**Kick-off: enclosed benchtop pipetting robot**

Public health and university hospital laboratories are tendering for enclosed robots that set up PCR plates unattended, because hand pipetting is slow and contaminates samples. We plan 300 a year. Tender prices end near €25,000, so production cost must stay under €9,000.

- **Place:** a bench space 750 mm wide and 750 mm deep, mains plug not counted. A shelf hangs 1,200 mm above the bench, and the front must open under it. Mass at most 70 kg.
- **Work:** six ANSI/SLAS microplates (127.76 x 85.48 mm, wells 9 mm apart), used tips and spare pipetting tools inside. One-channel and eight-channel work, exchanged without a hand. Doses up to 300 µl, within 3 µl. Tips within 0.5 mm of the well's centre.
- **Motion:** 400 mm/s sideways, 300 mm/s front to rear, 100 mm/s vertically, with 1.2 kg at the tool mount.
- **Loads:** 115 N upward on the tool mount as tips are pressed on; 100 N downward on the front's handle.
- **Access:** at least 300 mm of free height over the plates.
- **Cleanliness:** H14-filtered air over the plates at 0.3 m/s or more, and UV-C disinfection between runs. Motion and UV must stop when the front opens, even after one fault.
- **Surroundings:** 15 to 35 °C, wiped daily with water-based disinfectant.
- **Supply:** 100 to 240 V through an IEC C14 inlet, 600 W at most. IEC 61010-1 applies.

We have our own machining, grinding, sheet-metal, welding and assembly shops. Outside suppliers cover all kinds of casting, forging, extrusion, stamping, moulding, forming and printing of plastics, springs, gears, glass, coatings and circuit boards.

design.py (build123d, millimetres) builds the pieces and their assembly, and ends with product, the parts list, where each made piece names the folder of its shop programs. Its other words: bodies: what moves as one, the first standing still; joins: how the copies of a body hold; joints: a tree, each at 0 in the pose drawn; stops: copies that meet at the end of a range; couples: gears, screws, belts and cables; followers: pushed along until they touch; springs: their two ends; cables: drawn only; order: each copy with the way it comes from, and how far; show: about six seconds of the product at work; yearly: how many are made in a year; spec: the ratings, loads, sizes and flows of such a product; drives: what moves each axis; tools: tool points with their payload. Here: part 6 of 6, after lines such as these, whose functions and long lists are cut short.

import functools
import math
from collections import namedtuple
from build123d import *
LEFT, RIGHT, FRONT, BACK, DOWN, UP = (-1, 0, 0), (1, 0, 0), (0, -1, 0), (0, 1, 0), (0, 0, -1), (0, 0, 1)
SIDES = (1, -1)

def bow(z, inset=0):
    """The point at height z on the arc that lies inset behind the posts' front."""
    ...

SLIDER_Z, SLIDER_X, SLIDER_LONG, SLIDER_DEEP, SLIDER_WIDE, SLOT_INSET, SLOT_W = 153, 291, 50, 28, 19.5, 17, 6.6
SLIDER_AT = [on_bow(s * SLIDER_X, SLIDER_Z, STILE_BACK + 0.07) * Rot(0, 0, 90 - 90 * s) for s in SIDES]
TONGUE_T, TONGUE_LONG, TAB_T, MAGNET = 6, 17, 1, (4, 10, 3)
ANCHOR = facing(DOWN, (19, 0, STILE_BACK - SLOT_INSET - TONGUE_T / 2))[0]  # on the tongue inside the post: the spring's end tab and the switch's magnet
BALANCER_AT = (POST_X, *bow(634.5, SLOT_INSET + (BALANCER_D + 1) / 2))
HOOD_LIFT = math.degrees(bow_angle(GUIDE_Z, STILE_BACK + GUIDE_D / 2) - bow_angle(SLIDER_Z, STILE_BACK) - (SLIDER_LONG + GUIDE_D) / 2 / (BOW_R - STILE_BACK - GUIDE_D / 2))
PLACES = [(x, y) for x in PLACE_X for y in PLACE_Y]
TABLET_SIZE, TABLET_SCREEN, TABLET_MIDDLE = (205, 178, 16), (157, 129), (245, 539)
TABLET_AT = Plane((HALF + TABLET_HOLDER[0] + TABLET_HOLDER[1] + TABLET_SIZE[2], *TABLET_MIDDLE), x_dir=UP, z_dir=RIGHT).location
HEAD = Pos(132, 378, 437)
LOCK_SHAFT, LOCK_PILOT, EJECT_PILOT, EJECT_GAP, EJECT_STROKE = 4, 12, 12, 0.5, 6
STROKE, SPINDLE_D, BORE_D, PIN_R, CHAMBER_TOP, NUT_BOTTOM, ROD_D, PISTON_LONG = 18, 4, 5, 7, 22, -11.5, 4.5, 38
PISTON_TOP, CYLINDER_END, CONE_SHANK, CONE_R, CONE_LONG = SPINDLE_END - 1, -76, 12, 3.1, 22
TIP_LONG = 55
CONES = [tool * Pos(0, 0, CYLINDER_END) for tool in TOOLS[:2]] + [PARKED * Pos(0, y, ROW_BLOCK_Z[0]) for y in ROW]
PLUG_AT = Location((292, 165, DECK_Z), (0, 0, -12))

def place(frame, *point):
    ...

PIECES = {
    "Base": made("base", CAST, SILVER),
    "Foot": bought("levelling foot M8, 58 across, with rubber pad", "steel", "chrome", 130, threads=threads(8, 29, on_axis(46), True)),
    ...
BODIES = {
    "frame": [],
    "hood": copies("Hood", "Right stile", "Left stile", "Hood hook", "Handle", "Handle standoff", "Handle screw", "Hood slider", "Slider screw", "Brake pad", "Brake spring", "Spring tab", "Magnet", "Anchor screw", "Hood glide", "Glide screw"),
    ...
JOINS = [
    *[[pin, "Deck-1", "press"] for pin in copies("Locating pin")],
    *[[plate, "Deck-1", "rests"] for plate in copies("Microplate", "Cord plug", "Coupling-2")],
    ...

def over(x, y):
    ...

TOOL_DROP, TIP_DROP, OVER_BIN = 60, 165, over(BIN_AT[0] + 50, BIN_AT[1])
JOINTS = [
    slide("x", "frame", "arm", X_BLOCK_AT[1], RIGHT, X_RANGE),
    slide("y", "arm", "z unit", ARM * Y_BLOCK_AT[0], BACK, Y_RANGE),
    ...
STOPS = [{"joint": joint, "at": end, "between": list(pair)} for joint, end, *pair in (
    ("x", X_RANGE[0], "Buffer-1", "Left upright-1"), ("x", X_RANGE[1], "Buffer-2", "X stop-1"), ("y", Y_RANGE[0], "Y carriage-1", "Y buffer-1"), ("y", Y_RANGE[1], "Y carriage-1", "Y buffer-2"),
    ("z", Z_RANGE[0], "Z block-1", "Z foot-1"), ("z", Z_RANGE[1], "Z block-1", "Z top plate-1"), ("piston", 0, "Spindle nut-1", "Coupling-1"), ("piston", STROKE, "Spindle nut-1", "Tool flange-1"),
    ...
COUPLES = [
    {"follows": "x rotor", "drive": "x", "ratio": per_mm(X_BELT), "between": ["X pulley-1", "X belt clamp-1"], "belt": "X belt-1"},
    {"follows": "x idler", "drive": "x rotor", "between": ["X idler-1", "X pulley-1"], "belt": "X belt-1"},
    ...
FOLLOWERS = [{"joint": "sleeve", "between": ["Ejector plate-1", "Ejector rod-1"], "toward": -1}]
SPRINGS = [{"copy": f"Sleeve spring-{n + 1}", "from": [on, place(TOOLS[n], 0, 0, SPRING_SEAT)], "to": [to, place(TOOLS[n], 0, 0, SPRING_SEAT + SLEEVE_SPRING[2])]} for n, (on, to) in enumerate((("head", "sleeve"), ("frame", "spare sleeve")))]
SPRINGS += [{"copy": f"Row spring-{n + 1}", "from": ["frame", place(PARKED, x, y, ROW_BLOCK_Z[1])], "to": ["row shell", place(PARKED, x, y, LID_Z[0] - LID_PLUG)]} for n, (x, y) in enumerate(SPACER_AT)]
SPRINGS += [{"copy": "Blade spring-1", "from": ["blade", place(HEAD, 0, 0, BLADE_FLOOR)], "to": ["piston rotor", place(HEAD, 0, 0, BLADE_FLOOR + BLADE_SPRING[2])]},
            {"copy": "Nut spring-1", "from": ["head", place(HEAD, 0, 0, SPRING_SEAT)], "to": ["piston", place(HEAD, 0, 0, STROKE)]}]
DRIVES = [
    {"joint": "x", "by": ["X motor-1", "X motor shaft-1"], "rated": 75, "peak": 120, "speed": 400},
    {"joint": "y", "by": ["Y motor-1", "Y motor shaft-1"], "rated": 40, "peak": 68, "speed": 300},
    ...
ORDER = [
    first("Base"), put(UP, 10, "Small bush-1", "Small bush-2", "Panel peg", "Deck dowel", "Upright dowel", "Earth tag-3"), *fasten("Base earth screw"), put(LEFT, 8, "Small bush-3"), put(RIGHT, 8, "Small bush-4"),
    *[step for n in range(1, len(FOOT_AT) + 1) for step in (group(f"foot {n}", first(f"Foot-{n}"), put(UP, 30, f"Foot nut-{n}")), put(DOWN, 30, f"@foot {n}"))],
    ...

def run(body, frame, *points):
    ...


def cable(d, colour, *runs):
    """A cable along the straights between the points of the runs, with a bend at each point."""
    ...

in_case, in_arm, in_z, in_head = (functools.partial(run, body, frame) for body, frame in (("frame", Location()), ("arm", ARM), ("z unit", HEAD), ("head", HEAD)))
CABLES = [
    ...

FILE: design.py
    *[cable(0.5, "grey", in_case((s * 310, *bow(BALANCER_AT[2], SLOT_INSET + 0.5)), (s * 310, *bow(BALANCER_AT[2] - 20, SLOT_INSET + 0.5))),
            run("hood", slider, *[(ANCHOR.position.X, s * up, ANCHOR.position.Z - TAB_T / 2) for up in (SLIDER_LONG / 2 + 5, 8)])) for s, slider in zip(SIDES, SLIDER_AT)],
    cable(7, "#b8b7b0", run("frame", PLUG_AT, (0, -55, 7), (0, -68, 6)),
          in_case((255, 68, 119), (212, 70, 119), (170, 110, 119), (125, 135, 119), (72, 140, 120), (15, 160, 126), (-25, 172, 145), (-38, 176, 178), (-24, 178, 215), (5, 180, 238), (33, 180, 232), (50, 176, 203),
                  (64, 168, 168), (98, 154, 142), (140, 152, 130), (175, 185, 122), (198, 222, 120), (230, 244, 121), (260, 266, 120), (270, 302, 119), (255, 338, 119), (240, 375, 119))),
    # The tablet's lead hangs in a loop beside the case, which lets the tablet come out to the front, and ends in the USB socket at the rear.
    cable(4, "#303032", in_case(place(TABLET_AT, 0, -TABLET_SIZE[0] / 2, -6.5), (337, 390, 539), (337, 390, 60), (337, 632, 60), (245, 632, 298), (245, 594, 298))),
]


WELL = (14.38 + 2 * 9, 11.24 + 3 * 9)  # third column, fourth row
SOURCE, TARGET = (over(x + WELL[0], y + WELL[1]) for x, y in (PLACES[2], PLACES[1]))
SHOW = [
    {"move": {"lock": 60}, "seconds": 0.3}, {"move": {**SOURCE, "piston": STROKE, "lock": 0}, "seconds": 0.7}, {"move": {"z": -172}, "seconds": 0.7}, {"move": {"piston": 0}, "seconds": 0.5}, {"move": {"z": -130}, "seconds": 0.3},
    {"move": TARGET, "seconds": 0.5}, {"move": {"z": -170}, "seconds": 0.3}, {"move": {"piston": STROKE}, "seconds": 0.5}, {"move": {"z": -60}, "seconds": 0.5},
    {"move": OVER_BIN, "seconds": 0.6}, {"move": {"ejector": EJECT_GAP + EJECT_STROKE, "tip": EJECT_STROKE}, "seconds": 0.3}, {"move": {"ejector": 0, "tip": TIP_DROP}, "seconds": 0.3},
    {"move": {"hood": math.floor(HOOD_LIFT)}, "seconds": 0.9},
]

product = {
    "name": "Automated pipetting robot with six deck positions and clean-air cap",
    "yearly": 300,
    "pieces": PIECES,
    "bodies": BODIES,
    "joins": JOINS,
    "joints": JOINTS,
    "stops": STOPS,
    "couples": COUPLES,
    "followers": FOLLOWERS,
    "springs": SPRINGS,
    "drives": DRIVES,
    "tools": [{"on": "Tool holder-1", "at": place(HEAD), "payload_kg": 1.2}],
    "cables": CABLES,
    "order": ORDER,
    "show": SHOW,
    "spec": {"grams": 55000, "size": [680, None, 770], "volts": 230, "watts": 600,
             "flows": [{"of": "air", "bar": 0.1, "in": place(CONES[0], 0, 0, 10), "out": place(CONES[0], 0, 0, 8 - CONE_SHANK - TIP_LONG), "bore": 0.5}],
             "loads": [{"on": "Tool holder-1", "newtons": 115, "way": list(UP), "at": place(HEAD)}, {"on": "Handle-1", "newtons": 100, "way": list(DOWN)}]},
}
